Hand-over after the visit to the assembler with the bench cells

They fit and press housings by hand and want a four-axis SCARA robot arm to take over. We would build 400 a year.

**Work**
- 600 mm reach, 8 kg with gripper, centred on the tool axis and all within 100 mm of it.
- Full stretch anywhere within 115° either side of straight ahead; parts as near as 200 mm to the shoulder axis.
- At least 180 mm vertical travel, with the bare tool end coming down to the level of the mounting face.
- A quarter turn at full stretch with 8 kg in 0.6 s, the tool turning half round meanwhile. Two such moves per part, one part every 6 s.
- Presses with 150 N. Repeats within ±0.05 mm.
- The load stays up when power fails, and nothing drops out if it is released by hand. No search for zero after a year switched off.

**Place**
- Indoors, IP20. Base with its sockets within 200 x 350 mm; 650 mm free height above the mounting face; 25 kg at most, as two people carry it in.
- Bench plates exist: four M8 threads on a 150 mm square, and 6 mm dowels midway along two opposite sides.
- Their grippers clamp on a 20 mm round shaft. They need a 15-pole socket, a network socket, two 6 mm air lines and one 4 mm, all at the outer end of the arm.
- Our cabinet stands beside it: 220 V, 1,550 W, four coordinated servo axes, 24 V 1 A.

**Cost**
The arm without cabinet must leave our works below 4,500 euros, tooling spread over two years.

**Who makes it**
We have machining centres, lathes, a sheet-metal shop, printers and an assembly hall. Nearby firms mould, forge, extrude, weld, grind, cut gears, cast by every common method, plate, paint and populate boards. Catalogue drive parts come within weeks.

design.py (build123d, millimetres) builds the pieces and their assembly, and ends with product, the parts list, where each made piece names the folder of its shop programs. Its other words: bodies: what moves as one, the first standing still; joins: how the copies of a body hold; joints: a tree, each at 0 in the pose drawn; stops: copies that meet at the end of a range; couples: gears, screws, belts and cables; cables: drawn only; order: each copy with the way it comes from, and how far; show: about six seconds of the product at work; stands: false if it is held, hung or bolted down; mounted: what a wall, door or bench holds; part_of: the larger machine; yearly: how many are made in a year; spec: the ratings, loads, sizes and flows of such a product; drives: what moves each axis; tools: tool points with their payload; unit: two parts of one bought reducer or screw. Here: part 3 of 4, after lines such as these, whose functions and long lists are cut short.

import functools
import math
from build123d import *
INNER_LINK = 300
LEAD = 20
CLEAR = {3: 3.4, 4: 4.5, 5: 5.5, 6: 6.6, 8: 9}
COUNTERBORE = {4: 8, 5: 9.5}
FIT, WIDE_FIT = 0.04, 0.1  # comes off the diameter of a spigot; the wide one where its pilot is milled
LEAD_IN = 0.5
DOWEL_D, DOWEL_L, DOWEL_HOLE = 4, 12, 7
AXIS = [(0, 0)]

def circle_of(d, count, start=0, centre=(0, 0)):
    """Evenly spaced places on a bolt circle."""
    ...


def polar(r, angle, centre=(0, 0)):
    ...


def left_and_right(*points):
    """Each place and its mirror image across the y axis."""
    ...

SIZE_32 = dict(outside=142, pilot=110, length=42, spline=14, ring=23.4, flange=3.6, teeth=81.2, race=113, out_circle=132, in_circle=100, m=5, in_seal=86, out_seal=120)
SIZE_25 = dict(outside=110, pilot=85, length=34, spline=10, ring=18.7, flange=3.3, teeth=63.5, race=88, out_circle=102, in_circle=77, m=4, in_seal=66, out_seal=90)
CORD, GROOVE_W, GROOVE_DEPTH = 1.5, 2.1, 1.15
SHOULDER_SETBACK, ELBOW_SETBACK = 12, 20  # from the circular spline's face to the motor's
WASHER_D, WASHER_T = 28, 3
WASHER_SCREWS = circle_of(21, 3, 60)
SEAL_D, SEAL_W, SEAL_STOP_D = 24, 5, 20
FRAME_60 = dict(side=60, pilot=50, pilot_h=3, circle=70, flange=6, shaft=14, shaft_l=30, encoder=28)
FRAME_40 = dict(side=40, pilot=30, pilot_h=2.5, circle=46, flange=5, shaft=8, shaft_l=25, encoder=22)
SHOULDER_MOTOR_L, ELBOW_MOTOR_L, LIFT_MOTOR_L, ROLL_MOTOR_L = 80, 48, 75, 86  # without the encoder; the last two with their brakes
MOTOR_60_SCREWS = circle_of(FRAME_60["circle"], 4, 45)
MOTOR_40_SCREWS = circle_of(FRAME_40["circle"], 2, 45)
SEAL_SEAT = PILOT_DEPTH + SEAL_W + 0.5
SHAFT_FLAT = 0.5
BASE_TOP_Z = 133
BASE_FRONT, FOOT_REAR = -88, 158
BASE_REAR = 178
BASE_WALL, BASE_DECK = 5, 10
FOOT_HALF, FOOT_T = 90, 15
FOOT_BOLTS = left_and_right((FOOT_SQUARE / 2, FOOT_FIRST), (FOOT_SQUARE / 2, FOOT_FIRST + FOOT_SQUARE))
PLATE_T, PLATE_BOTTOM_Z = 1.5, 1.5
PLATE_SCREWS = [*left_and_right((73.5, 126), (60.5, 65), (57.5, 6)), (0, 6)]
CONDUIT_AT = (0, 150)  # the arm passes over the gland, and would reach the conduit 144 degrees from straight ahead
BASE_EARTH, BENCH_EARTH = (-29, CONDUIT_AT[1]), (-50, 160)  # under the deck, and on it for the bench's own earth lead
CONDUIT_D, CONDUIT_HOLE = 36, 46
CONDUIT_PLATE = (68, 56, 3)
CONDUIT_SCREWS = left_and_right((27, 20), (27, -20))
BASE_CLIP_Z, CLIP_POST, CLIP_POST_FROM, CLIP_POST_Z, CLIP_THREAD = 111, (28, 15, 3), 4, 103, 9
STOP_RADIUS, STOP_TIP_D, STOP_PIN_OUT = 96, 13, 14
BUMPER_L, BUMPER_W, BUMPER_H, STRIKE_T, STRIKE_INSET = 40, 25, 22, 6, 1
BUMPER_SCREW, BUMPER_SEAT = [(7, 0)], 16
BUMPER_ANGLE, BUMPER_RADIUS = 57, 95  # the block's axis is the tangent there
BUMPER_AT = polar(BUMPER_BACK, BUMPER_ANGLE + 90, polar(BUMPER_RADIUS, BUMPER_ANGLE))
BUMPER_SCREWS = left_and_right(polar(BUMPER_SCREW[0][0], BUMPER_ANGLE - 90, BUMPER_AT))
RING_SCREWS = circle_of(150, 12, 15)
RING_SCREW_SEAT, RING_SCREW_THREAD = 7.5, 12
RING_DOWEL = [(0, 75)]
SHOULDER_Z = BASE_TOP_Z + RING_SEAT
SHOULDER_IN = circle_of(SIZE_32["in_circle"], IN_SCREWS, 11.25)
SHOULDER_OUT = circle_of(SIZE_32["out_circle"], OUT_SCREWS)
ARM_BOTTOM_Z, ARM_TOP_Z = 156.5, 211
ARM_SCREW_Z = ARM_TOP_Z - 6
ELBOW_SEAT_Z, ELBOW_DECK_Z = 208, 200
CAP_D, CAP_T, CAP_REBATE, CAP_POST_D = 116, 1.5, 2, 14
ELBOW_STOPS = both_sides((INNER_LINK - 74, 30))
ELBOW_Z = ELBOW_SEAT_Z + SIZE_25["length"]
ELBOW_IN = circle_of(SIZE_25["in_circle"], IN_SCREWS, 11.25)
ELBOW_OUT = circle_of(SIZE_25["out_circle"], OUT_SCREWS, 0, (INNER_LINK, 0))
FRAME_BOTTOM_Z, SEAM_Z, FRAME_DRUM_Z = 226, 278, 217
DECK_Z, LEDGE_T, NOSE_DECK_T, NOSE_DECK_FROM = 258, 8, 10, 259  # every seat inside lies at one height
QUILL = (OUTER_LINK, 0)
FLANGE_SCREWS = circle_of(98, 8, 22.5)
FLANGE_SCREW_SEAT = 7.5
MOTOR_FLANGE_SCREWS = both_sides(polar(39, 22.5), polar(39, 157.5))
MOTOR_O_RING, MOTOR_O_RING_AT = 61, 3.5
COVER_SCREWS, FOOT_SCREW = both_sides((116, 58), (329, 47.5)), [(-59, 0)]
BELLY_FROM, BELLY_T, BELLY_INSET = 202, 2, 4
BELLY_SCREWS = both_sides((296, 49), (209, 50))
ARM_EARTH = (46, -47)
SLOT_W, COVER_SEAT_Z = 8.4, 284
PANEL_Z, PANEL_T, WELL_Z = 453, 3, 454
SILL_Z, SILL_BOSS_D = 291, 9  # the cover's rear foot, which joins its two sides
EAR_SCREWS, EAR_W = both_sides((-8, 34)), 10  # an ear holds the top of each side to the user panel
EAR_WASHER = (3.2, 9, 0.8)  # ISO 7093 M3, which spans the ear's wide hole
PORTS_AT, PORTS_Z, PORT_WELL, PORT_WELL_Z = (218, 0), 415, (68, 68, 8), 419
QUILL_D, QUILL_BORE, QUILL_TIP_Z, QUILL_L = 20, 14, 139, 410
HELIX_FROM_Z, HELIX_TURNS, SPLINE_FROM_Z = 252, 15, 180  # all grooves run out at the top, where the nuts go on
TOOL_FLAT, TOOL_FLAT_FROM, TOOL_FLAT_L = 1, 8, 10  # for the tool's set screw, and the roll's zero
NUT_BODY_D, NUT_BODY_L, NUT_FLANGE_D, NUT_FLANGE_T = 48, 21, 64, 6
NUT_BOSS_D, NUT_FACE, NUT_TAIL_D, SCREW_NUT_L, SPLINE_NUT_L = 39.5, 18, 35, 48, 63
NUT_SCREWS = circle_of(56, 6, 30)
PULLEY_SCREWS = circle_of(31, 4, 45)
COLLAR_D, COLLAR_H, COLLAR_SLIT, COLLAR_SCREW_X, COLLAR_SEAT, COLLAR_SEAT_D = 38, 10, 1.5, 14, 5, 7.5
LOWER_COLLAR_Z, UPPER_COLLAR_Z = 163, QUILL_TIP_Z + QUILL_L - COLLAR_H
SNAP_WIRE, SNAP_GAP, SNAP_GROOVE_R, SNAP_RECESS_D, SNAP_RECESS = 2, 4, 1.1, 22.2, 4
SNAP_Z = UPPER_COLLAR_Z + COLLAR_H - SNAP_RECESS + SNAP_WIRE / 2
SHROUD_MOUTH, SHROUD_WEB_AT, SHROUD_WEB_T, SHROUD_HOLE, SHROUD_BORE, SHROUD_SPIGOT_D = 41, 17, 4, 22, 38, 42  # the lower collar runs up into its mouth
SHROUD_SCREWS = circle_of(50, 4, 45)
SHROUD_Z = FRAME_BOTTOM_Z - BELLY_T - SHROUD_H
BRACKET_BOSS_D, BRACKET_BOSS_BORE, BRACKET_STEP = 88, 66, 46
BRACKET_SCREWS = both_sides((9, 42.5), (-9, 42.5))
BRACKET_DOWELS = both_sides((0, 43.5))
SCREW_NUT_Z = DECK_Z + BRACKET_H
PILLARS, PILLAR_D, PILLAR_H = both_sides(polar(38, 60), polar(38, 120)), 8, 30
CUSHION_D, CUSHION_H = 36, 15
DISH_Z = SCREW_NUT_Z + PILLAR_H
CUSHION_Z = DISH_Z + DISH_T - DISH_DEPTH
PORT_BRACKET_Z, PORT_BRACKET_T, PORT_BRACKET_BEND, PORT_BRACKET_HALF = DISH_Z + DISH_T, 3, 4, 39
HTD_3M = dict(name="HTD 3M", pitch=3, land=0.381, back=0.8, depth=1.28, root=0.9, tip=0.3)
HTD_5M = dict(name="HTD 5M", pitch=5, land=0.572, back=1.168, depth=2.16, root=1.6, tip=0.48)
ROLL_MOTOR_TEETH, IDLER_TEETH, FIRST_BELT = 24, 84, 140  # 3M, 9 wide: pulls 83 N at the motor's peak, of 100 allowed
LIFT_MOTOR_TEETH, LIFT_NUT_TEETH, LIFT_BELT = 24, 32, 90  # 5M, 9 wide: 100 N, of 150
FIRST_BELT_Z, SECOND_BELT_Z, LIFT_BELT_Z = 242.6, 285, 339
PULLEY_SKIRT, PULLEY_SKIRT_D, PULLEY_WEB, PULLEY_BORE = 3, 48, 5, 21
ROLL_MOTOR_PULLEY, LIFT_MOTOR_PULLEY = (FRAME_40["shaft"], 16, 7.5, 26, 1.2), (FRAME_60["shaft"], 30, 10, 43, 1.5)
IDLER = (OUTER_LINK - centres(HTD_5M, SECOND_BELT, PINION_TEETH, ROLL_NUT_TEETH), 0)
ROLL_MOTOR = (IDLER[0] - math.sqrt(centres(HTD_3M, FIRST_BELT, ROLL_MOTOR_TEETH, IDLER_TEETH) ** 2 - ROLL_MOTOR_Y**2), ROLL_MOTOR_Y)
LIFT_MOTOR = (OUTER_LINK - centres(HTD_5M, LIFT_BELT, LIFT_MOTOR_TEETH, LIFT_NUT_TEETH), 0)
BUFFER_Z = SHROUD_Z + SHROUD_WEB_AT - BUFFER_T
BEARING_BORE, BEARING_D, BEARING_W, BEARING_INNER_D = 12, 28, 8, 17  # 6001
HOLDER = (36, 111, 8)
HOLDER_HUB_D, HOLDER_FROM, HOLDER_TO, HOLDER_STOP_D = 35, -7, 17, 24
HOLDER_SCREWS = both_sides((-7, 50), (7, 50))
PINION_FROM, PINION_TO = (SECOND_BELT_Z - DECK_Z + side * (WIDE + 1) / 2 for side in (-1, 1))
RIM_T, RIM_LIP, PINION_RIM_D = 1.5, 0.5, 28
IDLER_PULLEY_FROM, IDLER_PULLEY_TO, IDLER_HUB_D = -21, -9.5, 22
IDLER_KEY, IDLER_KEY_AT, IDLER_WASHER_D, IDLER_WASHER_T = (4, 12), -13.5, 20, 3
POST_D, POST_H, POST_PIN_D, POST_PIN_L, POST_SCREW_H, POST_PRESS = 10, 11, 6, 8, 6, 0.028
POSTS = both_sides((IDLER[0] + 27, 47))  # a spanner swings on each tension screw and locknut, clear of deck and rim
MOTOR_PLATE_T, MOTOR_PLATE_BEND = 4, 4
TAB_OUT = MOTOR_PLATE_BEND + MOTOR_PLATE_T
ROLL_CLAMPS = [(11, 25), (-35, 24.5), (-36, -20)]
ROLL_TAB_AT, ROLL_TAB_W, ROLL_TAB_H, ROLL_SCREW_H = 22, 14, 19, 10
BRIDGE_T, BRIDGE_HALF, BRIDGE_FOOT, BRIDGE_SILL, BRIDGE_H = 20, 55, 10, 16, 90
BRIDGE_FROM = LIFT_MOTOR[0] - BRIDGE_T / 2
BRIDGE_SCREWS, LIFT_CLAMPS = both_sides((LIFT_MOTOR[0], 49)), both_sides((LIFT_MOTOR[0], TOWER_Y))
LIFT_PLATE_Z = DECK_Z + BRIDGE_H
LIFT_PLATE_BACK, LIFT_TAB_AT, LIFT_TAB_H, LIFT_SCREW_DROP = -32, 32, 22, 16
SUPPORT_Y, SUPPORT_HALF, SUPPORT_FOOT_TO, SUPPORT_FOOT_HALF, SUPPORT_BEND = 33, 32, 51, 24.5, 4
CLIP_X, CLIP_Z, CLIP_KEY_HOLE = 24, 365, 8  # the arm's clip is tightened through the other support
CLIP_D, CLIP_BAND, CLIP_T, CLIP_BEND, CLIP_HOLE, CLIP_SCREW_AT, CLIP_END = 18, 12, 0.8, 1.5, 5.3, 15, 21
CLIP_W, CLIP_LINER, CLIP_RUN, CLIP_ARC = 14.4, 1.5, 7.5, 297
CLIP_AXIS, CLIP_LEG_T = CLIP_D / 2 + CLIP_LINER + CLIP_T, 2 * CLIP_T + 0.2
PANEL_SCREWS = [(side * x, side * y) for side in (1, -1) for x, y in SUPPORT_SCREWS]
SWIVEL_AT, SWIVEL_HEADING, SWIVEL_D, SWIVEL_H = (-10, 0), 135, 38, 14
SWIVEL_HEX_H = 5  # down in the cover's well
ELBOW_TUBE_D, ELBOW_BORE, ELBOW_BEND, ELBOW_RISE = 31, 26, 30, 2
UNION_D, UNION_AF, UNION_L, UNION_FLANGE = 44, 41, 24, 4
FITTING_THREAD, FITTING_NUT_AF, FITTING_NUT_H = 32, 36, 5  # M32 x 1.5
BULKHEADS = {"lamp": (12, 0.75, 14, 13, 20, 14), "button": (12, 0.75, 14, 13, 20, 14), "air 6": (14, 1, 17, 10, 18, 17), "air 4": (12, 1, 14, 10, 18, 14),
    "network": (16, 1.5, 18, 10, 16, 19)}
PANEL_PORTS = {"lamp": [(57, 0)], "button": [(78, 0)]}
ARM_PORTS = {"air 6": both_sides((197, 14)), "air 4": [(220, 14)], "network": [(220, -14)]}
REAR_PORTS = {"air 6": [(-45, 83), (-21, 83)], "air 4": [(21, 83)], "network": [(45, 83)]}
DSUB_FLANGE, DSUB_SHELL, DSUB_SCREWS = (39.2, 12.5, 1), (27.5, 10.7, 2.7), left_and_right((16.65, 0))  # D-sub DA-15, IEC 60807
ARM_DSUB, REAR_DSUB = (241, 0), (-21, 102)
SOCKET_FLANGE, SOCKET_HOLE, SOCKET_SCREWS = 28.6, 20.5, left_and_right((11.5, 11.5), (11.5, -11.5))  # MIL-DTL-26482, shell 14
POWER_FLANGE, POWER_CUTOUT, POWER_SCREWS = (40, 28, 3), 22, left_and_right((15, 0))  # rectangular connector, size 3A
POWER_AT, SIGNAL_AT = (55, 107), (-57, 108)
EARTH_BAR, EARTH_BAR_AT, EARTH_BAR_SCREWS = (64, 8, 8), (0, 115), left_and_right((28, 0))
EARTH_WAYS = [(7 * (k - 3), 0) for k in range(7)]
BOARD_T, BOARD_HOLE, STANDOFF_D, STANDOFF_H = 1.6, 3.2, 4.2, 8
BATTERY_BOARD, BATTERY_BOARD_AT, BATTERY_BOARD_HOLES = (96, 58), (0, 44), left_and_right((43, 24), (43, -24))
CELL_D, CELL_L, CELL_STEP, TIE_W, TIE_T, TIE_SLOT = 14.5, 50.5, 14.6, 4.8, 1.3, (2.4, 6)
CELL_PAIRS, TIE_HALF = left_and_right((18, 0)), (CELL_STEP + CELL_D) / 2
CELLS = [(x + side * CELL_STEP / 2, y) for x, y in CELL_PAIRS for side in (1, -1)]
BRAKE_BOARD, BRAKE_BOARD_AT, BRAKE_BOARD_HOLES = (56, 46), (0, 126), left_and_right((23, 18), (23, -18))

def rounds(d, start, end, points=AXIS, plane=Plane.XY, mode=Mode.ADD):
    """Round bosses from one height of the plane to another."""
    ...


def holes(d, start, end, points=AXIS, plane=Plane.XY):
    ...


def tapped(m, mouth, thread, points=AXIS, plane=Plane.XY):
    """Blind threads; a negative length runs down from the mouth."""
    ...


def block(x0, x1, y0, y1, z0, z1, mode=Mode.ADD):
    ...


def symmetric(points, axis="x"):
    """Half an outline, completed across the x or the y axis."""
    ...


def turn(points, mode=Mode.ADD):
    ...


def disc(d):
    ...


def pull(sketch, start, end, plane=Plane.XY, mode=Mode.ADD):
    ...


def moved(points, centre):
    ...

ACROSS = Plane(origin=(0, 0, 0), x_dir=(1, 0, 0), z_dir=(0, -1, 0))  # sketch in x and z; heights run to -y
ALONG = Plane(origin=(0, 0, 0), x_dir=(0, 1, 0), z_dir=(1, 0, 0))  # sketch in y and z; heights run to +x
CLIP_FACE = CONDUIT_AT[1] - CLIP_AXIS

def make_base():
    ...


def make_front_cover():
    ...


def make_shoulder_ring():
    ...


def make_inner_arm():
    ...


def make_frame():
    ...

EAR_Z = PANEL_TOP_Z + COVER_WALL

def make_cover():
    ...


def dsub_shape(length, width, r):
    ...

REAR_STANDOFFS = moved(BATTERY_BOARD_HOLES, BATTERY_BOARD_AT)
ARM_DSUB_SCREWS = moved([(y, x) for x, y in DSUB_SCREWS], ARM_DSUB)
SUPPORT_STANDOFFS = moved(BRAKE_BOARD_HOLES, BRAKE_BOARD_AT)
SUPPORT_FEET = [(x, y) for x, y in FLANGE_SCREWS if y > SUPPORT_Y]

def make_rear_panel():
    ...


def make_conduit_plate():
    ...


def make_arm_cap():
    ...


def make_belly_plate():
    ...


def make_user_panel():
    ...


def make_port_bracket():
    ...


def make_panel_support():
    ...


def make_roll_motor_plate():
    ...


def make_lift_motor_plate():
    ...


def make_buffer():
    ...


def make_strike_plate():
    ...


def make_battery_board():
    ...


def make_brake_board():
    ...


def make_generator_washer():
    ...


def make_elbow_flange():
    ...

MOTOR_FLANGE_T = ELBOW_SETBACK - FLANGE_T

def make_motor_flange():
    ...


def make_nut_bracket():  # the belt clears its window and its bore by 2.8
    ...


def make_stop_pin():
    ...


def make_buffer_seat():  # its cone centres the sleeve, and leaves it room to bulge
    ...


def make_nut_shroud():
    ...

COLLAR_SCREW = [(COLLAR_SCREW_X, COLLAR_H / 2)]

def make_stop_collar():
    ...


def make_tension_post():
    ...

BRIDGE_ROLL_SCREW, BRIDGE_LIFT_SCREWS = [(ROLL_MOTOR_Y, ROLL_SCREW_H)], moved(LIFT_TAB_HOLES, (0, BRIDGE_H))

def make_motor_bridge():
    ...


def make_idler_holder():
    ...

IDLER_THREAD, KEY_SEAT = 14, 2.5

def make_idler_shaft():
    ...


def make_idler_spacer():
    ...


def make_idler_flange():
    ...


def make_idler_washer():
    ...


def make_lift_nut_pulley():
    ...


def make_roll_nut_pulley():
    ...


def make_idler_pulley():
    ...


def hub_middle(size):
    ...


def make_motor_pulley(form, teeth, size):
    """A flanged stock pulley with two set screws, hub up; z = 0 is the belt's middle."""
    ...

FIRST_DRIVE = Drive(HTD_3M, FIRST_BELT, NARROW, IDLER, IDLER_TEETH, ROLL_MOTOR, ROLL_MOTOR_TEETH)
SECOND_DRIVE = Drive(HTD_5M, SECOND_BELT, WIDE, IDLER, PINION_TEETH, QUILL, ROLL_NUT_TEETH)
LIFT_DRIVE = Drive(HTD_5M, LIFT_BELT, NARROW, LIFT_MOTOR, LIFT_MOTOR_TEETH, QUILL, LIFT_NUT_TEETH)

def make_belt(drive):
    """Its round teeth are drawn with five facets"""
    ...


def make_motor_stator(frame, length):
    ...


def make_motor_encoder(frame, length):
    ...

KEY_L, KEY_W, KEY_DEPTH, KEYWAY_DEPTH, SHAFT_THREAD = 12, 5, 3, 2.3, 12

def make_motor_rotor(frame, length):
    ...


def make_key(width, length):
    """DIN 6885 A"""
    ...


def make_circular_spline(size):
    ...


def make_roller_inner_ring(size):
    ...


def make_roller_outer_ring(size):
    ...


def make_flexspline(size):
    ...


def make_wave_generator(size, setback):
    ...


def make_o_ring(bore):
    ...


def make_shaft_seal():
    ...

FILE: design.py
# Ball screw spline: the nuts' flanges seat on z = 0
def make_quill():
    r, ball = QUILL_D / 2, 1.6
    path = Edge.make_helix(LEAD, LEAD, r + 0.4)
    groove = Solid.sweep(Plane.XZ * Pos(r + 0.4, 0) * disc(2 * ball).face(), Wire([path]), is_frenet=True)
    with BuildPart() as quill:
        turn([(QUILL_BORE / 2, 0, LEAD_IN), (QUILL_BORE / 2, QUILL_L, LEAD_IN), (r - 0.005, QUILL_L, LEAD_IN), (r - 0.005, 0, LEAD_IN)])  # the tool end: 20 h7, bore 14
        for k in range(HELIX_TURNS):
            add(Location((0, 0, HELIX_FROM_Z - QUILL_TIP_Z + k * LEAD), (0, 0, 90)) * groove, mode=Mode.SUBTRACT)
        holes(2.4, SPLINE_FROM_Z - QUILL_TIP_Z, QUILL_L, circle_of(QUILL_D + 0.8, 3, 60))
        block(-r, r, r - TOOL_FLAT, r, TOOL_FLAT_FROM, TOOL_FLAT_FROM + TOOL_FLAT_L, Mode.SUBTRACT)
        with Locations((0, 0, SNAP_Z - QUILL_TIP_Z)):
            Torus(r - SNAP_WIRE / 2 + SNAP_GROOVE_R, SNAP_GROOVE_R, mode=Mode.SUBTRACT)
    return quill.part


def make_snap_ring():
    gap = math.degrees(2 * math.asin(SNAP_GAP / QUILL_D))
    with BuildPart() as ring:
        Torus(QUILL_D / 2, SNAP_WIRE / 2, major_angle=360 - gap, rotation=(0, 0, gap / 2))
    return ring.part


def ball_rows(play):
    r = NUT_BOSS_D / 2 + play
    return [p for z in (-NUT_BODY_L + 5, 0) for p in ((r, z - 2), (r + 2, z), (r, z + 2))]


def make_nut_outer_ring():
    body, bore = (NUT_BODY_D - FIT) / 2, NUT_BOSS_D / 2 + 0.05
    with BuildPart() as ring:
        turn([(bore, -NUT_BODY_L), *ball_rows(0.05), (bore, NUT_FLANGE_T), (NUT_FLANGE_D / 2, NUT_FLANGE_T, 0.3), (NUT_FLANGE_D / 2, 0), (body, 0), (body, -NUT_BODY_L, LEAD_IN)])
        holes(CLEAR[4], 0, NUT_FLANGE_T, NUT_SCREWS)
    return ring.part


NUT_THREAD = 9


def make_rotary_nut(length):
    boss, bore, end = (NUT_BOSS_D - FIT) / 2, QUILL_D / 2 + 0.02, NUT_FACE - length
    with BuildPart() as nut:
        turn([(bore, end), (NUT_TAIL_D / 2, end, 1), (NUT_TAIL_D / 2, -NUT_BODY_L), (boss, -NUT_BODY_L), *ball_rows(-FIT / 2), (boss, NUT_FACE, 0.3), (bore, NUT_FACE, 0.3)])
        tapped(4, NUT_FACE, -NUT_THREAD, PULLEY_SCREWS)
    return nut.part


def make_ring(bore, outside, height):
    """Washers and sleeves."""
    with BuildPart() as ring:
        rounds(outside, 0, height)
        holes(bore, 0, height)
    return ring.part


def make_shoulder_buffer():
    """Its back lies on x = 0."""
    with BuildPart() as bumper:
        block(0, BUMPER_L, -BUMPER_W / 2, BUMPER_W / 2, 0, BUMPER_H)
        holes(CLEAR[4], 0, BUMPER_H, BUMPER_SCREW)
        holes(COUNTERBORE[4], BUMPER_SEAT, BUMPER_H, BUMPER_SCREW)
    return bumper.part


def make_race(bore, outside):
    with BuildPart() as race:
        turn([(bore / 2, 0, 0.2), (bore / 2, BEARING_W, 0.2), (outside / 2, BEARING_W, 0.2), (outside / 2, 0, 0.2)])
    return race.part


def hexagon(flats, start, end, mode=Mode.ADD, sides=6):
    with BuildSketch() as shape:
        RegularPolygon(flats / 2, sides, major_radius=False)
    pull(shape.sketch, start, end, mode=mode)


# Conduit fittings, M32 x 1.5: they seat on z = 0
FITTING_DEPTH, GLAND_HEX_H, GLAND_STUB_TO, GLAND_H = 10, 4, 8, 19
SWIVEL_SOCKET, UNION_THREAD, ELBOW_TOP = SWIVEL_H - 9, 6, SWIVEL_H + ELBOW_RISE + ELBOW_BEND


def conduit_grip(start, end):
    """The twelve-sided sleeve that grips the conduit."""
    rounds(UNION_D, start, start + UNION_FLANGE)
    with BuildSketch() as grip:
        RegularPolygon(UNION_AF / 2, 12, major_radius=False, rotation=15)
    pull(grip.sketch, start + UNION_FLANGE, end)
    holes(ELBOW_BORE, start, end)


def make_conduit_union():
    with BuildPart() as union:
        conduit_grip(0, UNION_L)
        holes(FITTING_THREAD, 0, UNION_THREAD)
        holes(CONDUIT_D + 0.4, UNION_THREAD + 1, UNION_L)
    return union.part


def gland_stub(play):
    r = ELBOW_TUBE_D / 2 + play
    return [(ELBOW_BORE / 2, GLAND_HEX_H), (r, GLAND_HEX_H), (r, GLAND_STUB_TO - 2 - play), (r + 0.5, GLAND_STUB_TO - 2 - play), (r + 0.5, GLAND_STUB_TO + play),
        (ELBOW_BORE / 2, GLAND_STUB_TO + play)]


def make_conduit_gland():
    with BuildPart() as gland:
        rounds(FITTING_THREAD, -FITTING_DEPTH, 0)
        hexagon(UNION_AF, 0, GLAND_HEX_H)
        holes(ELBOW_BORE, -FITTING_DEPTH, GLAND_HEX_H)
        turn(gland_stub(0))
    return gland.part


def make_gland_sleeve():  # turns on the gland, so that the conduit isn't wrung
    with BuildPart() as sleeve:
        conduit_grip(GLAND_HEX_H, GLAND_H)
        turn(gland_stub(0.1), Mode.SUBTRACT)
        holes(CONDUIT_D + 0.4, GLAND_STUB_TO + 1, GLAND_H)
    return sleeve.part


def make_swivel_socket():
    stub = ELBOW_TUBE_D / 2 + 0.1
    with BuildPart() as socket:
        hexagon(UNION_AF, 0, SWIVEL_HEX_H)
        holes(ELBOW_BORE, 0, SWIVEL_HEX_H)
        turn([(ELBOW_BORE / 2, -FITTING_DEPTH), (FITTING_THREAD / 2, -FITTING_DEPTH), (FITTING_THREAD / 2, 0), (SWIVEL_D / 2, 0), (SWIVEL_D / 2, SWIVEL_H, 1), (stub, SWIVEL_H),
              (stub, SWIVEL_SOCKET + 2.1), (stub + 0.6, SWIVEL_SOCKET + 2.1), (stub + 0.6, SWIVEL_SOCKET), (ELBOW_BORE / 2, SWIVEL_SOCKET)])
    return socket.part


def make_conduit_elbow():
    """It points along +x."""
    start = SWIVEL_H + ELBOW_RISE
    with BuildPart() as elbow:
        with BuildSketch(Plane.XY.offset(start)):
            Circle(ELBOW_TUBE_D / 2)
            Circle(ELBOW_BORE / 2, mode=Mode.SUBTRACT)
        revolve(axis=Axis((ELBOW_BEND, 0, start), (0, 1, 0)), revolution_arc=90)
        r = ELBOW_TUBE_D / 2
        turn([(ELBOW_BORE / 2, SWIVEL_SOCKET), (r, SWIVEL_SOCKET), (r + 0.5, SWIVEL_SOCKET + 2), (r, SWIVEL_SOCKET + 2), (r, start), (ELBOW_BORE / 2, start)])
        rounds(FITTING_THREAD, ELBOW_BEND, ELBOW_BEND + UNION_THREAD, [(0, ELBOW_TOP)], ALONG)
        holes(ELBOW_BORE, ELBOW_BEND, ELBOW_BEND + UNION_THREAD, [(0, ELBOW_TOP)], ALONG)
    return elbow.part


def make_nut(thread, flats, height):
    with BuildPart() as nut:
        hexagon(flats, 0, height)
        holes(thread, 0, height)
    return nut.part


# Panel parts: they seat on z = 0 and face up
PANEL_NUT_H = 3
PORT_BORE = {"air 6": 6, "air 4": 4, "network": 8}


def make_bulkhead(kind):
    thread, _, head, height, depth, _ = BULKHEADS[kind]
    with BuildPart() as part:
        rounds(thread, -depth, 0)
        if kind in PORT_BORE:
            hexagon(head, 0, 4)
            rounds(thread - 1, 4, height)
            holes(PORT_BORE[kind], 2 if kind == "network" else -depth, height)
        else:
            rounds(head, 0, 4)
            rounds(head - 3, 4, height)
            fillet(part.edges().group_by(Axis.Z)[-1], 1.5)
    return part.part


DSUB_DEPTH, SOCKET_DEPTH, SOCKET_FLANGE_T = 10, 14, 1.6
DSUB_NOSE, JACK_AF, JACK_H, JACK_STUD = (25.6, 7.9, 2), 4.75, 5, 5


def make_dsub():
    flange = DSUB_FLANGE[2]
    with BuildPart() as socket:
        with BuildSketch():
            RectangleRounded(*DSUB_FLANGE[:2], 1)
        extrude(amount=flange)
        pull(dsub_shape(*DSUB_NOSE), flange, flange + 6)
        pull(dsub_shape(*DSUB_SHELL), -DSUB_DEPTH, 0)
        holes(1.1, flange + 1, flange + 6, [(2.74 * (k - (count - 1) / 2), y) for count, y in ((8, 1.42), (7, -1.42)) for k in range(count)])
        holes(3.1, 0, flange, DSUB_SCREWS)
    return socket.part


def make_jack_post():
    """The plug's 4-40 jackscrews go into it."""
    with BuildPart() as post:
        with BuildSketch():
            RegularPolygon(JACK_AF / 2, 6, major_radius=False, rotation=30)
        extrude(amount=JACK_H)
        turn([(0, 0), (1.5, 0), (1.5, -JACK_STUD, 0.35), (0, -JACK_STUD)])
        holes(2.85, 1, JACK_H)
    return post.part


def make_power_socket():
    with BuildPart() as socket:
        with BuildSketch():
            RectangleRounded(*POWER_FLANGE[:2], 6)
        extrude(amount=POWER_FLANGE[2])
        with BuildSketch():
            RectangleRounded(POWER_CUTOUT + 2, POWER_FLANGE[1] - 3, 2)
        extrude(amount=24)
        block(0.5 - POWER_CUTOUT / 2, POWER_CUTOUT / 2 - 0.5, 0.5 - POWER_CUTOUT / 2, POWER_CUTOUT / 2 - 0.5, -SOCKET_DEPTH + PANEL_T, 0)
        block(-10, 10, -10, 10, 12, 24, Mode.SUBTRACT)
        rounds(1.6, 12, 19, [(x, y) for x in (-6.6, -2.2, 2.2, 6.6) for y in (-6, -2, 2)])
        rounds(2.5, 12, 22, [(0, 6.5)])  # the earth contact mates first
        holes(3.2, 0, POWER_FLANGE[2], POWER_SCREWS)
    return socket.part


def make_earth_bar():
    """It lies on z = 0; each way takes one conductor under a screw of its own."""
    length, width, height = EARTH_BAR
    with BuildPart() as bar:
        block(-length / 2, length / 2, -width / 2, width / 2, 0, height)
        rounds(5, -width / 2 - 3, -width / 2, [(x, height / 2) for x, _ in EARTH_WAYS], ACROSS)
        holes(3.5, 1, height, EARTH_WAYS)
        holes(4, 0, height, EARTH_BAR_SCREWS)
    return bar.part


# P-clip: it lies on z = 0, drawn shut, and the bundle runs along y
def make_clip_band():
    r, bend, upper = CLIP_AXIS - CLIP_T / 2, CLIP_BEND + CLIP_T / 2, CLIP_LEG_T - CLIP_T / 2
    fall = math.degrees(math.asin((CLIP_AXIS - upper - bend) / (r + bend)))
    knee = polar(r + bend, fall)[0]
    with BuildPart() as band:
        with BuildLine(Plane.XZ) as path:
            Line((CLIP_END, CLIP_T / 2), (0, CLIP_T / 2))
            CenterArc((0, CLIP_AXIS), r, -90, -270 - fall)
            CenterArc((knee, upper + bend), bend, 180 - fall, 90 + fall)
            Line((knee, upper), (CLIP_END, upper))
        with BuildSketch(Plane(origin=(CLIP_END, 0, CLIP_T / 2), x_dir=(0, 1, 0), z_dir=(-1, 0, 0))):
            Rectangle(CLIP_BAND, CLIP_T)
        sweep(path=path.line)
        holes(CLIP_HOLE, 0, CLIP_LEG_T, [(CLIP_SCREW_AT, 0)])
        fillet(band.edges().filter_by(Axis.Z).group_by(Axis.X)[-1], 0.4 * CLIP_BAND)
    return band.part


def make_clip_liner():
    with BuildPart() as liner:
        with BuildSketch(Plane.YZ) as channel:
            with Locations((0, CLIP_LINER / 2)):
                Rectangle(CLIP_W, CLIP_LINER + 2 * CLIP_T)
            with Locations((0, CLIP_T / 2)):
                Rectangle(CLIP_BAND + 0.1, CLIP_T + 0.1, mode=Mode.SUBTRACT)
            with Locations((0, -0.5)):
                Rectangle(CLIP_BAND - 4, 1.2, mode=Mode.SUBTRACT)
        extrude(amount=CLIP_RUN)
        revolve(channel.sketch, axis=Axis((0, 0, CLIP_AXIS), (0, 1, 0)), revolution_arc=CLIP_ARC)
        split(bisect_by=Plane.XY)
    return liner.part


def make_signal_socket():
    with BuildPart() as socket:
        with BuildSketch():
            RectangleRounded(SOCKET_FLANGE, SOCKET_FLANGE, 2.5)
        extrude(amount=SOCKET_FLANGE_T)
        rounds(22.2, SOCKET_FLANGE_T, 12.5)
        for angle in (90, 210, 330):  # bayonet pins
            rounds(2, 10.5, 12.3, [(0, 9.5)], ALONG.rotated((0, 0, angle)))
        rounds(SOCKET_HOLE, -SOCKET_DEPTH, 0)
        holes(17.5, 4, 12.5)
        rounds(1, 4, 10, circle_of(13, 12) + circle_of(6.6, 6) + AXIS)
        holes(3.2, 0, SOCKET_FLANGE_T, SOCKET_SCREWS)
    return socket.part


TERMINAL_T, SLEEVE_D, SLEEVE_END, EARTH_WASHER = 0.75, 4.3, (17, 0, 1.65), (4.3, 8, 0.5)


def make_ring_terminal():
    with BuildPart() as terminal:
        rounds(8, 0, TERMINAL_T)
        block(0, 9, -1.6, 1.6, 0, TERMINAL_T)
        rounds(SLEEVE_D, 7, SLEEVE_END[0], [SLEEVE_END[1:]], ALONG)
        holes(4.3, 0, TERMINAL_T)
    return terminal.part


def make_cell():
    """Lying along y."""
    with BuildPart() as cell:
        rounds(CELL_D, -CELL_L / 2, CELL_L / 2, plane=ACROSS)
        fillet(cell.edges().filter_by(GeomType.CIRCLE), 0.8)
    return cell.part


def make_cable_tie():
    """Round two cells and through the board, whose underside is z = 0."""
    half, top = TIE_HALF, BOARD_T + CELL_D

    def loop(grow):
        return symmetric([(half + grow, -grow, 0.2 + grow), (half + grow, top + grow, CELL_D / 2 + grow)], "y")

    with BuildPart() as tie:
        pull(loop(TIE_T), -TIE_W / 2, TIE_W / 2, ACROSS)
        block(-3, 3, -4, 4, top, top + 5)
        pull(loop(0), -TIE_W, TIE_W, ACROSS, Mode.SUBTRACT)
    return tie.part

# ================================================================ screws
HEADS = {"ISO4762": {3: (5.5, 3, 2.5), 4: (7, 4, 3), 5: (8.5, 5, 4), 8: (13, 8, 6)}, "ISO7380": {3: (5.7, 1.65, 2), 4: (7.6, 2.2, 2.5), 5: (9.5, 2.75, 3)},
    "ISO4017": {4: (7, 2.8, 0)}}
WASHERS = {4: (4.3, 9, 0.8), 5: (5.3, 10, 1), 8: (8.4, 16, 1.6)}


@functools.cache
def make_screw(name):
    """By its standard name, such as ISO4762 M4x12."""
    standard, size = name.split(" M")
    m, length = (int(n) for n in size.split("x"))
    with BuildPart() as screw:
        turn([(0, 0), (m / 2, 0), (m / 2, -length, 0.12 * m), (0, -length)])
        if standard == "ISO4026":
            hexagon(m / 2, -0.4 * length, 0, Mode.SUBTRACT)
        elif standard == "ISO4017":
            hexagon(HEADS[standard][m][0], 0, HEADS[standard][m][1])
        else:
            head, height, key = HEADS[standard][m]
            rounds(head, 0, height)
            if standard == "ISO7380":
                fillet(screw.edges().group_by(Axis.Z)[-1], 0.8 * height)
            else:
                chamfer(screw.edges().group_by(Axis.Z)[-1], 0.1 * height)
            hexagon(key, 0.45 * height, height, Mode.SUBTRACT)
    return screw.part


def make_dowel():
    with BuildPart() as dowel:
        turn([(0, 0), (DOWEL_D / 2, 0, 0.4), (DOWEL_D / 2, DOWEL_L, 0.4), (0, DOWEL_L)])
    return dowel.part


# ================================================================ places
def at(point, z, angle=0):
    return Location((*point, z), (0, 0, angle))


def on(place, points, z, way=1):
    """Seats at one height of a place; -1 turns what sits there upside down."""
    return [place * Pos(x, y, z) * Rot(90 - 90 * way, 0, 0) for x, y in points]


FLOOR = Location()
FLIP, UPRIGHT = Rot(180, 0, 0), Rot(0, 90, 0)
OUTER = Pos(INNER_LINK, 0, 0)
SHOULDER = Pos(0, 0, SHOULDER_Z)
ELBOW = OUTER * Pos(0, 0, ELBOW_Z) * FLIP
SHOULDER_FACE, ELBOW_FACE = SHOULDER * Pos(0, 0, -SHOULDER_SETBACK), ELBOW * Pos(0, 0, -ELBOW_SETBACK)
JOINT_FACES, JOINT_SHAFT = (SHOULDER_FACE, ELBOW_FACE), FRAME_60["shaft_l"]
SHOULDER_MOTOR, ELBOW_MOTOR = SHOULDER_FACE * Rot(0, 0, 90), ELBOW_FACE * Rot(0, 0, 180)  # the shoulder motor's plugs lie behind the front cover
SHAFT_KEY = Pos(FRAME_60["shaft"] / 2 - KEY_DEPTH, 0, JOINT_SHAFT - KEY_L / 2) * UPRIGHT
BUMPERS = [at(point, BASE_TOP_Z, angle) for point, angle in zip(left_and_right(BUMPER_AT), (BUMPER_ANGLE - 90, 270 - BUMPER_ANGLE))]
FRONT = ACROSS.offset(-BASE_FRONT).location
REAR = Plane((0, BASE_REAR, 0), x_dir=(-1, 0, 0), z_dir=(0, 1, 0)).location
BATTERY = REAR * Pos(*BATTERY_BOARD_AT, PANEL_T - STANDOFF_H) * Rot(0, 180, 0)
GLAND = at(CONDUIT_AT, BASE_TOP_Z + CONDUIT_PLATE[2])
DECK = OUTER * Pos(0, 0, DECK_Z)
EARTHS = (at(BASE_EARTH, BASE_TOP_Z - BASE_DECK) * FLIP, DECK * at(ARM_EARTH, 0), at(BENCH_EARTH, BASE_TOP_Z))
TERMINALS = [place * at((0, 0), EARTH_WASHER[2], angle) for place, angle in zip(EARTHS, (120, 55))]
EARTH_RAIL = REAR * at(EARTH_BAR_AT, 0) * Rot(0, 180, 0)
IDLE = DECK * at(IDLER, 0)
ROLL = DECK * at(ROLL_MOTOR, MOTOR_PLATE_T) * FLIP
ROLL_PULLEY = OUTER * at(ROLL_MOTOR, FIRST_BELT_Z, FIRST_DRIVE.turn)
LIFT_SEAT = OUTER * at(LIFT_MOTOR, LIFT_PLATE_Z)
LIFT = LIFT_SEAT * Pos(0, 0, MOTOR_PLATE_T) * FLIP
LIFT_PULLEY = OUTER * at(LIFT_MOTOR, LIFT_BELT_Z) * FLIP
NOSE = OUTER * at(QUILL, 0)
NUT_SEATS = (NOSE * Pos(0, 0, DECK_Z), NOSE * Pos(0, 0, SCREW_NUT_Z))
SPLINE_NUT = NUT_SEATS[0] * Rot(0, 0, SECOND_DRIVE.turn)
SCREW_NUT = NUT_SEATS[1] * Rot(0, 0, LIFT_DRIVE.turn)
COLLARS = [NOSE * at((0, 0), z, 90) for z in (LOWER_COLLAR_Z, UPPER_COLLAR_Z)]
SUPPORT_WALL = DECK * ACROSS.offset(-SUPPORT_Y - PANEL_T).location
BRAKE_CARD = SUPPORT_WALL * Pos(*BRAKE_BOARD_AT, STANDOFF_H)
PANEL = OUTER * Pos(0, 0, PANEL_Z)
SWIVEL = PANEL * at(SWIVEL_AT, PANEL_T, SWIVEL_HEADING)
UNION = SWIVEL * Pos(ELBOW_BEND, 0, ELBOW_TOP) * UPRIGHT
PORTS = OUTER * Pos(0, 0, PORTS_Z)
ARM_CLIP = OUTER * Plane((CLIP_X, -SUPPORT_Y, CLIP_Z), x_dir=(0, 0, -1), z_dir=(0, 1, 0)).location
BASE_CLIP = Plane((CONDUIT_AT[0], CLIP_FACE, BASE_CLIP_Z), x_dir=(-1, 0, 0), z_dir=(0, 1, 0)).location
CLIPS = (ARM_CLIP, BASE_CLIP)
WASHER_H = {m: size[2] for m, size in WASHERS.items()}
NUTS = {4: (4, 7, 3.2)}  # ISO 4032
ROLL_TENSION_L, IDLER_TENSION_L, LIFT_TENSION_L = 45, 20, 40


def facing_out(place, x, points):
    """Seats that face +x; the points are (y, z)."""
    return on(place * ALONG.location, points, x)


def set_screws(place, size, rise, length):
    """One on the shaft's flat or key, which lies so far above its round, and one square to it."""
    return [place * plane.location * Pos(0, hub_middle(size), size[0] / 2 + up + length) for plane, up in ((ALONG, rise), (ACROSS, 0))]


def ports(kind, behind=False):
    """The seats of one kind of bulkhead part, or of its nuts: first in the outer arm, then on the rear panel."""
    faces = ((PANEL * Pos(0, 0, PANEL_T), PANEL_T, PANEL_PORTS), (PORTS, PORT_BRACKET_T, ARM_PORTS), (REAR * Pos(0, 0, PANEL_T), PANEL_T, REAR_PORTS))
    return [seat for face, t, points in faces for seat in on(face, points.get(kind, []), -(t + PANEL_NUT_H) * behind)]


if __name__ == "__main__":
    screw = make_screw
    washer = {m: make_ring(*size) for m, size in WASHERS.items()}
    seal, key, generator_washer = make_shaft_seal(), make_key(KEY_W, KEY_L), make_generator_washer()
    bumper, strike_plate, clip_band, clip_liner = make_shoulder_buffer(), make_strike_plate(), make_clip_band(), make_clip_liner()
    nut_ring, collar = make_nut_outer_ring(), make_stop_collar()
    inner_race, outer_race = make_race(BEARING_BORE, BEARING_INNER_D), make_race(BEARING_INNER_D + 0.1, BEARING_D)
    post, pillar, support = make_tension_post(), make_ring(4.3, PILLAR_D, PILLAR_H), make_panel_support()
    pinion_rim, terminal, earth_washer = make_idler_flange(), make_ring_terminal(), make_ring(*EARTH_WASHER)
    dowel, standoff, cell, dsub, jack_post = make_dowel(), make_ring(3, STANDOFF_D, STANDOFF_H), make_cell(), make_dsub(), make_jack_post()
    tie, lock_nut, fitting_nut = make_cable_tie(), make_nut(*NUTS[4]), make_nut(FITTING_THREAD, FITTING_NUT_AF, FITTING_NUT_H)
    bulkhead = {kind: make_bulkhead(kind) for kind in BULKHEADS}
    panel_nut = {kind: make_nut(size[0], size[5], PANEL_NUT_H) for kind, size in BULKHEADS.items()}
    assembly = Compound(children=[
        FLOOR * make_base(),  # Base-1
        *[place * washer[8] for place in on(FLOOR, FOOT_BOLTS, FOOT_T)],  # Floor washer
        *[place * screw("ISO4762 M8x16") for place in on(FLOOR, FOOT_BOLTS, FOOT_T + WASHER_H[8])],  # Floor bolt
        FRONT * make_front_cover(),  # Front cover-1
        *[place * screw("ISO4762 M4x10") for place in on(FRONT, PLATE_SCREWS, PLATE_T)],  # Front cover screw
        *[place * bumper for place in BUMPERS],  # Shoulder buffer
        *[place * Pos(BUMPER_L, 0, BUMPER_H / 2) * UPRIGHT * strike_plate for place in BUMPERS],  # Strike plate
        *[place * screw("ISO4762 M4x25") for place in on(FLOOR, BUMPER_SCREWS, BASE_TOP_Z + BUMPER_SEAT)],  # Buffer screw
        Pos(STOP_RADIUS, 0, ARM_BOTTOM_Z) * make_stop_pin(),  # Stop pin-1
        at(CONDUIT_AT, BASE_TOP_Z) * make_conduit_plate(),  # Conduit plate-1
        *[place * screw("ISO4762 M4x12") for place in on(GLAND, CONDUIT_SCREWS, 0)],  # Conduit plate screw
        GLAND * make_conduit_gland(),  # Conduit gland-1
        GLAND * make_gland_sleeve(),  # Gland sleeve-1
        *[place * fitting_nut for place in (at(CONDUIT_AT, BASE_TOP_Z - FITTING_NUT_H), PANEL * at(SWIVEL_AT, -FITTING_NUT_H))],  # Conduit locknut
        *[place * earth_washer for place in EARTHS],  # Earth washer
        *[place * terminal for place in TERMINALS],  # Earth terminal
        *[place * screw("ISO4762 M4x8") for place in [t * Pos(0, 0, TERMINAL_T) for t in TERMINALS] + on(EARTHS[2], AXIS, EARTH_WASHER[2])],  # Earth screw

        REAR * make_rear_panel(),  # Rear panel-1
        *[place * screw("ISO4762 M4x10") for place in on(REAR, PLATE_SCREWS, PANEL_T)],  # Rear panel screw
        REAR * at(POWER_AT, PANEL_T) * make_power_socket(),  # Power socket-1
        *[place * screw("ISO7380 M3x6") for place in on(REAR, moved(POWER_SCREWS, POWER_AT), PANEL_T + POWER_FLANGE[2])],  # Power socket screw
        REAR * at(SIGNAL_AT, PANEL_T) * make_signal_socket(),  # Signal socket-1
        *[place * screw("ISO7380 M3x5") for place in on(REAR, moved(SOCKET_SCREWS, SIGNAL_AT), PANEL_T + SOCKET_FLANGE_T)],  # Socket screw
        EARTH_RAIL * make_earth_bar(),  # Earth bar-1
        *[place * screw("ISO7380 M4x10") for place in on(REAR, moved(EARTH_BAR_SCREWS, EARTH_BAR_AT), PANEL_T)],  # Earth bar screw
        *[place * standoff for place in on(REAR, REAR_STANDOFFS, PANEL_T, -1) + on(SUPPORT_WALL, SUPPORT_STANDOFFS, 0)],  # Board standoff
        BATTERY * make_battery_board(),  # Battery board-1
        *[place * cell for place in on(BATTERY, CELLS, BOARD_T + CELL_D / 2)],  # Encoder cell
        *[place * tie for place in on(BATTERY, CELL_PAIRS, 0)],  # Cell tie
        *[place * screw("ISO7380 M3x6") for place in on(BATTERY, BATTERY_BOARD_HOLES, BOARD_T) + on(BRAKE_CARD, BRAKE_BOARD_HOLES, BOARD_T)],  # Board screw

        Pos(0, 0, BASE_TOP_Z) * make_shoulder_ring(),  # Shoulder ring-1
        at(RING_DOWEL[0], BASE_TOP_Z - DOWEL_L / 2) * dowel,  # Ring dowel-1
        *[place * screw("ISO4762 M4x16") for place in on(FLOOR, RING_SCREWS, BASE_TOP_Z + RING_SCREW_SEAT)],  # Ring screw
        SHOULDER_MOTOR * make_motor_stator(FRAME_60, SHOULDER_MOTOR_L),  # Shoulder stator-1
        SHOULDER_MOTOR * make_motor_encoder(FRAME_60, SHOULDER_MOTOR_L),  # Shoulder encoder-1
        SHOULDER_FACE * make_motor_rotor(FRAME_60, SHOULDER_MOTOR_L),  # Shoulder rotor-1
        SHOULDER * make_circular_spline(SIZE_32),  # Shoulder circular spline-1
        SHOULDER * make_roller_inner_ring(SIZE_32),  # Shoulder bearing inner ring-1
        SHOULDER * make_roller_outer_ring(SIZE_32),  # Shoulder bearing outer ring-1
        SHOULDER * make_flexspline(SIZE_32),  # Shoulder flexspline-1
        SHOULDER * make_wave_generator(SIZE_32, SHOULDER_SETBACK),  # Shoulder wave generator-1
        SHOULDER * Pos(0, 0, GROOVE_DEPTH / 2) * make_o_ring(SIZE_32["in_seal"]),  # Shoulder input O-ring-1
        SHOULDER * Pos(0, 0, SIZE_32["length"] - GROOVE_DEPTH / 2) * make_o_ring(SIZE_32["out_seal"]),  # Shoulder output O-ring-1
        *[place * screw("ISO4762 M5x35") for place in on(SHOULDER_FACE, SHOULDER_IN, 0, -1)],  # Shoulder spline screw
        *[place * screw("ISO4762 M5x20") for place in on(FLOOR, SHOULDER_OUT, ARM_SCREW_Z)],  # Shoulder output screw

        *[face * Pos(0, 0, SEAL_SEAT - SEAL_W) * seal for face in JOINT_FACES],  # Shaft seal
        *[seat * screw("ISO4762 M4x12") for face in JOINT_FACES for seat in on(face, MOTOR_60_SCREWS, -FRAME_60["flange"], -1)],  # Joint motor screw
        *[face * SHAFT_KEY * key for face in JOINT_FACES],  # Generator key
        *[face * Pos(0, 0, JOINT_SHAFT) * generator_washer for face in JOINT_FACES],  # Generator washer
        *[face * Pos(0, 0, JOINT_SHAFT + WASHER_T) * screw("ISO4762 M4x12") for face in JOINT_FACES],  # Shaft end screw
        *[seat * screw("ISO4762 M3x10") for face in JOINT_FACES for seat in on(face, WASHER_SCREWS, JOINT_SHAFT + WASHER_T)],  # Generator screw

        FLOOR * make_inner_arm(),  # Inner arm-1
        *[place * washer[8] for place in on(FLOOR, ELBOW_STOPS, ARM_TOP_Z)],  # Elbow stop washer
        *[place * screw("ISO4762 M8x16") for place in on(FLOOR, ELBOW_STOPS, ARM_TOP_Z + WASHER_H[8])],  # Elbow stop screw
        OUTER * Pos(0, 0, ARM_BOTTOM_Z + CAP_REBATE - CAP_T) * make_arm_cap(),  # Arm cap-1
        OUTER * Pos(0, 0, ARM_BOTTOM_Z + CAP_REBATE - CAP_T) * FLIP * screw("ISO7380 M4x8"),  # Arm cap screw-1

        ELBOW * make_elbow_flange(),  # Elbow flange-1
        ELBOW_FACE * make_motor_flange(),  # Elbow motor flange-1
        ELBOW_FACE * Pos(0, 0, MOTOR_FLANGE_T + MOTOR_O_RING_AT) * make_o_ring(MOTOR_O_RING),  # Motor flange O-ring-1
        *[place * screw("ISO4762 M4x16") for place in on(ELBOW_FACE, MOTOR_FLANGE_SCREWS, 0, -1)],  # Motor flange screw
        ELBOW_MOTOR * make_motor_stator(FRAME_60, ELBOW_MOTOR_L),  # Elbow stator-1
        ELBOW_MOTOR * make_motor_encoder(FRAME_60, ELBOW_MOTOR_L),  # Elbow encoder-1
        ELBOW_FACE * make_motor_rotor(FRAME_60, ELBOW_MOTOR_L),  # Elbow rotor-1
        ELBOW * make_circular_spline(SIZE_25),  # Elbow circular spline-1
        ELBOW * make_roller_inner_ring(SIZE_25),  # Elbow bearing inner ring-1
        ELBOW * make_roller_outer_ring(SIZE_25),  # Elbow bearing outer ring-1
        ELBOW * make_flexspline(SIZE_25),  # Elbow flexspline-1
        ELBOW * make_wave_generator(SIZE_25, ELBOW_SETBACK),  # Elbow wave generator-1
        ELBOW * Pos(0, 0, GROOVE_DEPTH / 2) * make_o_ring(SIZE_25["in_seal"]),  # Elbow input O-ring-1
        ELBOW * Pos(0, 0, SIZE_25["length"] - GROOVE_DEPTH / 2) * make_o_ring(SIZE_25["out_seal"]),  # Elbow output O-ring-1
        *[place * screw("ISO4762 M4x25") for place in on(ELBOW, ELBOW_IN, -FLANGE_SCREW_SEAT, -1)],  # Elbow spline screw
        *[place * screw("ISO4762 M4x20") for place in on(FLOOR, ELBOW_OUT, ELBOW_DECK_Z, -1)],  # Elbow output screw

        OUTER * make_frame(),  # Outer arm frame-1
        *[place * screw("ISO4762 M5x16") for place in on(DECK, [p for p in FLANGE_SCREWS if abs(p[1]) < SUPPORT_Y], 0)],  # Elbow flange screw
        *[place * nut_ring for place in NUT_SEATS],  # Nut bearing ring
        *[seat * screw("ISO4762 M4x16") for place in NUT_SEATS for seat in on(place, NUT_SCREWS, NUT_FLANGE_T)],  # Nut flange screw
        SPLINE_NUT * make_rotary_nut(SPLINE_NUT_L),  # Spline nut-1
        SCREW_NUT * make_rotary_nut(SCREW_NUT_L),  # Ball screw nut-1
        SPLINE_NUT * Pos(0, 0, NUT_FACE) * make_roll_nut_pulley(),  # Roll nut pulley-1
        SCREW_NUT * Pos(0, 0, NUT_FACE) * make_lift_nut_pulley(),  # Lift nut pulley-1
        *[seat * screw("ISO4762 M4x12") for place in (SPLINE_NUT, SCREW_NUT) for seat in on(place, PULLEY_SCREWS, NUT_FACE + PULLEY_WEB)],  # Nut pulley screw
        NUT_SEATS[0] * make_nut_bracket(),  # Nut bracket-1
        *[place * dowel for place in on(NUT_SEATS[0], BRACKET_DOWELS, -DOWEL_L / 2)],  # Bracket dowel
        *[place * screw("ISO4762 M4x55") for place in on(NUT_SEATS[0], BRACKET_SCREWS, BRACKET_STEP)],  # Bracket screw
        *[place * pillar for place in on(NUT_SEATS[1], PILLARS, 0)],  # Port bracket spacer
        NOSE * Pos(0, 0, DISH_Z) * make_buffer_seat(),  # Buffer seat-1
        NOSE * Pos(0, 0, CUSHION_Z) * make_ring(SHROUD_HOLE, CUSHION_D, CUSHION_H),  # Quill buffer-1
        OUTER * make_port_bracket(),  # Port bracket-1
        *[place * screw("ISO4762 M4x50") for place in on(NOSE, PILLARS, PORT_BRACKET_Z + PORT_BRACKET_T)],  # Port bracket screw
        NOSE * Pos(0, 0, QUILL_TIP_Z) * make_quill(),  # Quill-1
        *[place * collar for place in COLLARS],  # Stop collar
        *[seat * screw("ISO4762 M4x12") for place in COLLARS for seat in on(place * ACROSS.location, COLLAR_SCREW, COLLAR_SEAT)],  # Collar screw
        NOSE * at((0, 0), SNAP_Z, -90) * make_snap_ring(),  # Quill snap ring-1
        NOSE * Pos(0, 0, BUFFER_Z) * make_buffer(),  # Stop buffer-1
        OUTER * Pos(0, 0, FRAME_BOTTOM_Z - BELLY_T) * make_belly_plate(),  # Belly plate-1
        *[place * screw("ISO7380 M3x8") for place in on(OUTER, BELLY_SCREWS, FRAME_BOTTOM_Z - BELLY_T, -1)],  # Belly plate screw
        NOSE * Pos(0, 0, SHROUD_Z) * make_nut_shroud(),  # Nut shroud-1
        *[place * screw("ISO7380 M3x8") for place in on(NOSE, SHROUD_SCREWS, FRAME_BOTTOM_Z)],  # Shroud screw

        IDLE * make_idler_holder(),  # Idler holder-1
        *[place * outer_race for place in (IDLE * Pos(0, 0, z) for z in (HOLDER_FROM, HOLDER_TO - BEARING_W))],  # Idler bearing outer ring
        *[place * inner_race for place in (IDLE * Pos(0, 0, z) for z in (HOLDER_FROM, HOLDER_TO - BEARING_W))],  # Idler bearing inner ring
        IDLE * Pos(0, 0, HOLDER_FROM + BEARING_W) * make_idler_spacer(),  # Idler spacer-1
        IDLE * make_idler_shaft(),  # Idler shaft-1
        IDLE * Pos(BEARING_BORE / 2 - KEY_SEAT, 0, IDLER_KEY_AT) * UPRIGHT * make_key(*IDLER_KEY),  # Idler key-1
        IDLE * make_idler_pulley(),  # Idler pulley-1
        IDLE * Pos(0, 0, IDLER_PULLEY_FROM) * FLIP * make_idler_washer(),  # Idler washer-1
        IDLE * Pos(0, 0, IDLER_PULLEY_FROM - IDLER_WASHER_T) * FLIP * screw("ISO4762 M5x16"),  # Idler end screw-1
        *[IDLE * Pos(0, 0, z) * pinion_rim for z in (PINION_TO, PINION_FROM - RIM_T)],  # Idler flange
        *[place * washer[4] for place in on(IDLE, HOLDER_SCREWS, HOLDER[2]) + on(DECK * at(ROLL_MOTOR, 0), ROLL_CLAMPS, MOTOR_PLATE_T)],  # Clamp washer
        *[place * screw("ISO4762 M4x16") for place in on(IDLE, HOLDER_SCREWS, HOLDER[2] + WASHER_H[4])],  # Holder screw
        *[place * post for place in on(DECK, POSTS, 0)],  # Tension post
        *[place * screw("ISO4017 M4x20") for place in facing_out(DECK, IDLER[0] + HOLDER[0] / 2 + IDLER_TENSION_L, [(y, POST_SCREW_H) for _, y in POSTS])],  # Idler tension screw
        *[place * lock_nut for place in facing_out(DECK, POSTS[0][0] + POST_D / 2, [(y, POST_SCREW_H) for _, y in POSTS]) + facing_out(DECK, BRIDGE_FROM + BRIDGE_T, BRIDGE_ROLL_SCREW)],  # Tension locknut
        OUTER * FIRST_DRIVE.place(FIRST_BELT_Z) * make_belt(FIRST_DRIVE),  # First roll belt-1
        OUTER * SECOND_DRIVE.place(SECOND_BELT_Z) * make_belt(SECOND_DRIVE),  # Second roll belt-1

        DECK * at(ROLL_MOTOR, 0) * make_roll_motor_plate(),  # Roll motor plate-1
        *[place * screw("ISO4762 M4x12") for place in on(DECK * at(ROLL_MOTOR, 0), ROLL_CLAMPS, MOTOR_PLATE_T + WASHER_H[4])],  # Roll plate screw
        ROLL * make_motor_stator(FRAME_40, ROLL_MOTOR_L),  # Roll stator-1
        ROLL * make_motor_encoder(FRAME_40, ROLL_MOTOR_L),  # Roll encoder-1
        ROLL * Rot(0, 0, -FIRST_DRIVE.turn) * make_motor_rotor(FRAME_40, ROLL_MOTOR_L),  # Roll rotor-1
        ROLL_PULLEY * make_motor_pulley(HTD_3M, ROLL_MOTOR_TEETH, ROLL_MOTOR_PULLEY),  # Roll motor pulley-1
        *[place * screw("ISO4026 M4x4") for place in set_screws(ROLL_PULLEY, ROLL_MOTOR_PULLEY, -SHAFT_FLAT, 4)],  # Pulley set screw
        *[place * screw("ISO4762 M4x10") for place in on(ROLL, MOTOR_40_SCREWS, -FRAME_40["flange"], -1) + on(LIFT, MOTOR_60_SCREWS, -FRAME_60["flange"], -1)],  # Quill motor screw
        DECK * make_motor_bridge(),  # Motor bridge-1
        *[place * screw("ISO4762 M5x20") for place in on(DECK, BRIDGE_SCREWS, BRIDGE_FOOT)],  # Bridge screw
        *[place * screw("ISO4017 M4x45") for place in facing_out(DECK, ROLL_MOTOR[0] + ROLL_TAB_AT + TAB_OUT + ROLL_TENSION_L, BRIDGE_ROLL_SCREW)],  # Roll tension screw

        LIFT_SEAT * make_lift_motor_plate(),  # Lift motor plate-1
        *[place * washer[5] for place in on(DECK, LIFT_CLAMPS, BRIDGE_H + MOTOR_PLATE_T)],  # Lift plate washer
        *[place * screw("ISO4762 M5x12") for place in on(DECK, LIFT_CLAMPS, BRIDGE_H + MOTOR_PLATE_T + WASHER_H[5])],  # Lift plate screw
        *[place * screw("ISO4017 M4x40") for place in facing_out(DECK, LIFT_MOTOR[0] + LIFT_TAB_AT + TAB_OUT, BRIDGE_LIFT_SCREWS)],  # Lift tension screw
        LIFT * make_motor_stator(FRAME_60, LIFT_MOTOR_L),  # Lift stator-1
        LIFT * make_motor_encoder(FRAME_60, LIFT_MOTOR_L),  # Lift encoder-1
        LIFT * make_motor_rotor(FRAME_60, LIFT_MOTOR_L),  # Lift rotor-1
        LIFT * SHAFT_KEY * key,  # Lift key-1
        LIFT_PULLEY * make_motor_pulley(HTD_5M, LIFT_MOTOR_TEETH, LIFT_MOTOR_PULLEY),  # Lift motor pulley-1
        *[place * screw("ISO4026 M4x6") for place in set_screws(LIFT_PULLEY, LIFT_MOTOR_PULLEY, KEY_W - KEY_DEPTH, 6)],  # Lift pulley set screw
        OUTER * LIFT_DRIVE.place(LIFT_BELT_Z) * make_belt(LIFT_DRIVE),  # Lift belt-1

        *[DECK * Rot(0, 0, angle) * support for angle in (0, 180)],  # Panel support
        *[place * screw("ISO4762 M5x20") for place in on(DECK, SUPPORT_FEET + [(x, -y) for x, y in SUPPORT_FEET], PANEL_T)],  # Support screw
        BRAKE_CARD * make_brake_board(),  # Brake board-1
        *[place * clip_band for place in CLIPS],  # Harness clip
        *[place * clip_liner for place in CLIPS],  # Harness clip liner
        *[place * Pos(CLIP_SCREW_AT, 0, CLIP_LEG_T) * washer[5] for place in CLIPS],  # Harness clip washer
        *[place * Pos(CLIP_SCREW_AT, 0, CLIP_LEG_T + WASHER_H[5]) * screw("ISO7380 M5x10") for place in CLIPS],  # Harness clip screw
        OUTER * make_cover(),  # Cover-1
        *[place * screw("ISO4762 M4x12") for place in on(OUTER, COVER_SCREWS, COVER_SEAT_Z)],  # Cover screw
        PANEL * make_user_panel(),  # User panel-1
        *[place * screw("ISO7380 M3x6") for place in on(PANEL, PANEL_SCREWS, PANEL_T)],  # User panel screw
        OUTER * at(FOOT_SCREW[0], SILL_Z) * screw("ISO4762 M4x20"),  # Cover foot screw-1

        *[place * make_ring(*EAR_WASHER) for place in on(OUTER, EAR_SCREWS, EAR_Z)],  # Cover ear washer
        *[place * screw("ISO7380 M3x6") for place in on(OUTER, EAR_SCREWS, EAR_Z + EAR_WASHER[2])],  # Cover ear screw
        SWIVEL * make_swivel_socket(),  # Swivel socket-1
        SWIVEL * make_conduit_elbow(),  # Conduit elbow-1
        UNION * make_conduit_union(),  # Conduit union-1
        *[place * bulkhead["lamp"] for place in ports("lamp")],  # Lamp
        *[place * panel_nut["lamp"] for place in ports("lamp", True)],  # Lamp nut
        *[place * bulkhead["button"] for place in ports("button")],  # Brake release button
        *[place * panel_nut["button"] for place in ports("button", True)],  # Button nut
        *[place * bulkhead["air 6"] for place in ports("air 6")],  # Large air union
        *[place * panel_nut["air 6"] for place in ports("air 6", True)],  # Large union nut
        *[place * bulkhead["air 4"] for place in ports("air 4")],  # Small air union
        *[place * panel_nut["air 4"] for place in ports("air 4", True)],  # Small union nut
        *[place * bulkhead["network"] for place in ports("network")],  # Network socket
        *[place * panel_nut["network"] for place in ports("network", True)],  # Network socket nut
        *[place * dsub for place in (PORTS * at(ARM_DSUB, 0, 90), REAR * at(REAR_DSUB, PANEL_T))],  # User socket
        *[place * jack_post for place in on(PORTS, ARM_DSUB_SCREWS, DSUB_FLANGE[2]) + on(REAR, moved(DSUB_SCREWS, REAR_DSUB), PANEL_T + DSUB_FLANGE[2])],  # User socket screw
    ])


# ================================================================ cables
def point_of(place, x=0, y=0, z=0):
    return (place * Pos(x, y, z)).position


def way_of(place, x, y, z):
    return point_of(place, x, y, z) - place.position


def station(body, point, way):
    return [body, [round(v, 2) for v in Vector(point)], None if way is None else [round(v, 3) for v in Vector(way).normalized()]]


def cable(d, finish, *through):
    """A station that has no direction takes that of the circle through it and its two neighbours."""
    stations = list(through)
    for k, (body, point, way) in enumerate(through):
        if way is None:
            last, ahead = Vector(point) - Vector(through[k - 1][1]), Vector(through[k + 1][1]) - Vector(point)
            stations[k] = station(body, point, last.normalized() * ahead.length + ahead.normalized() * last.length)
    return {"d": d, "finish": finish, "through": stations}


def in_base(point, way):
    return station("base", point, way)


def base_way(*points):
    return [in_base(point, None) for point in points]


def arm_way(*points):
    """Their x runs from the elbow axis."""
    return [station("outer arm", point_of(OUTER, *point), None) for point in points]
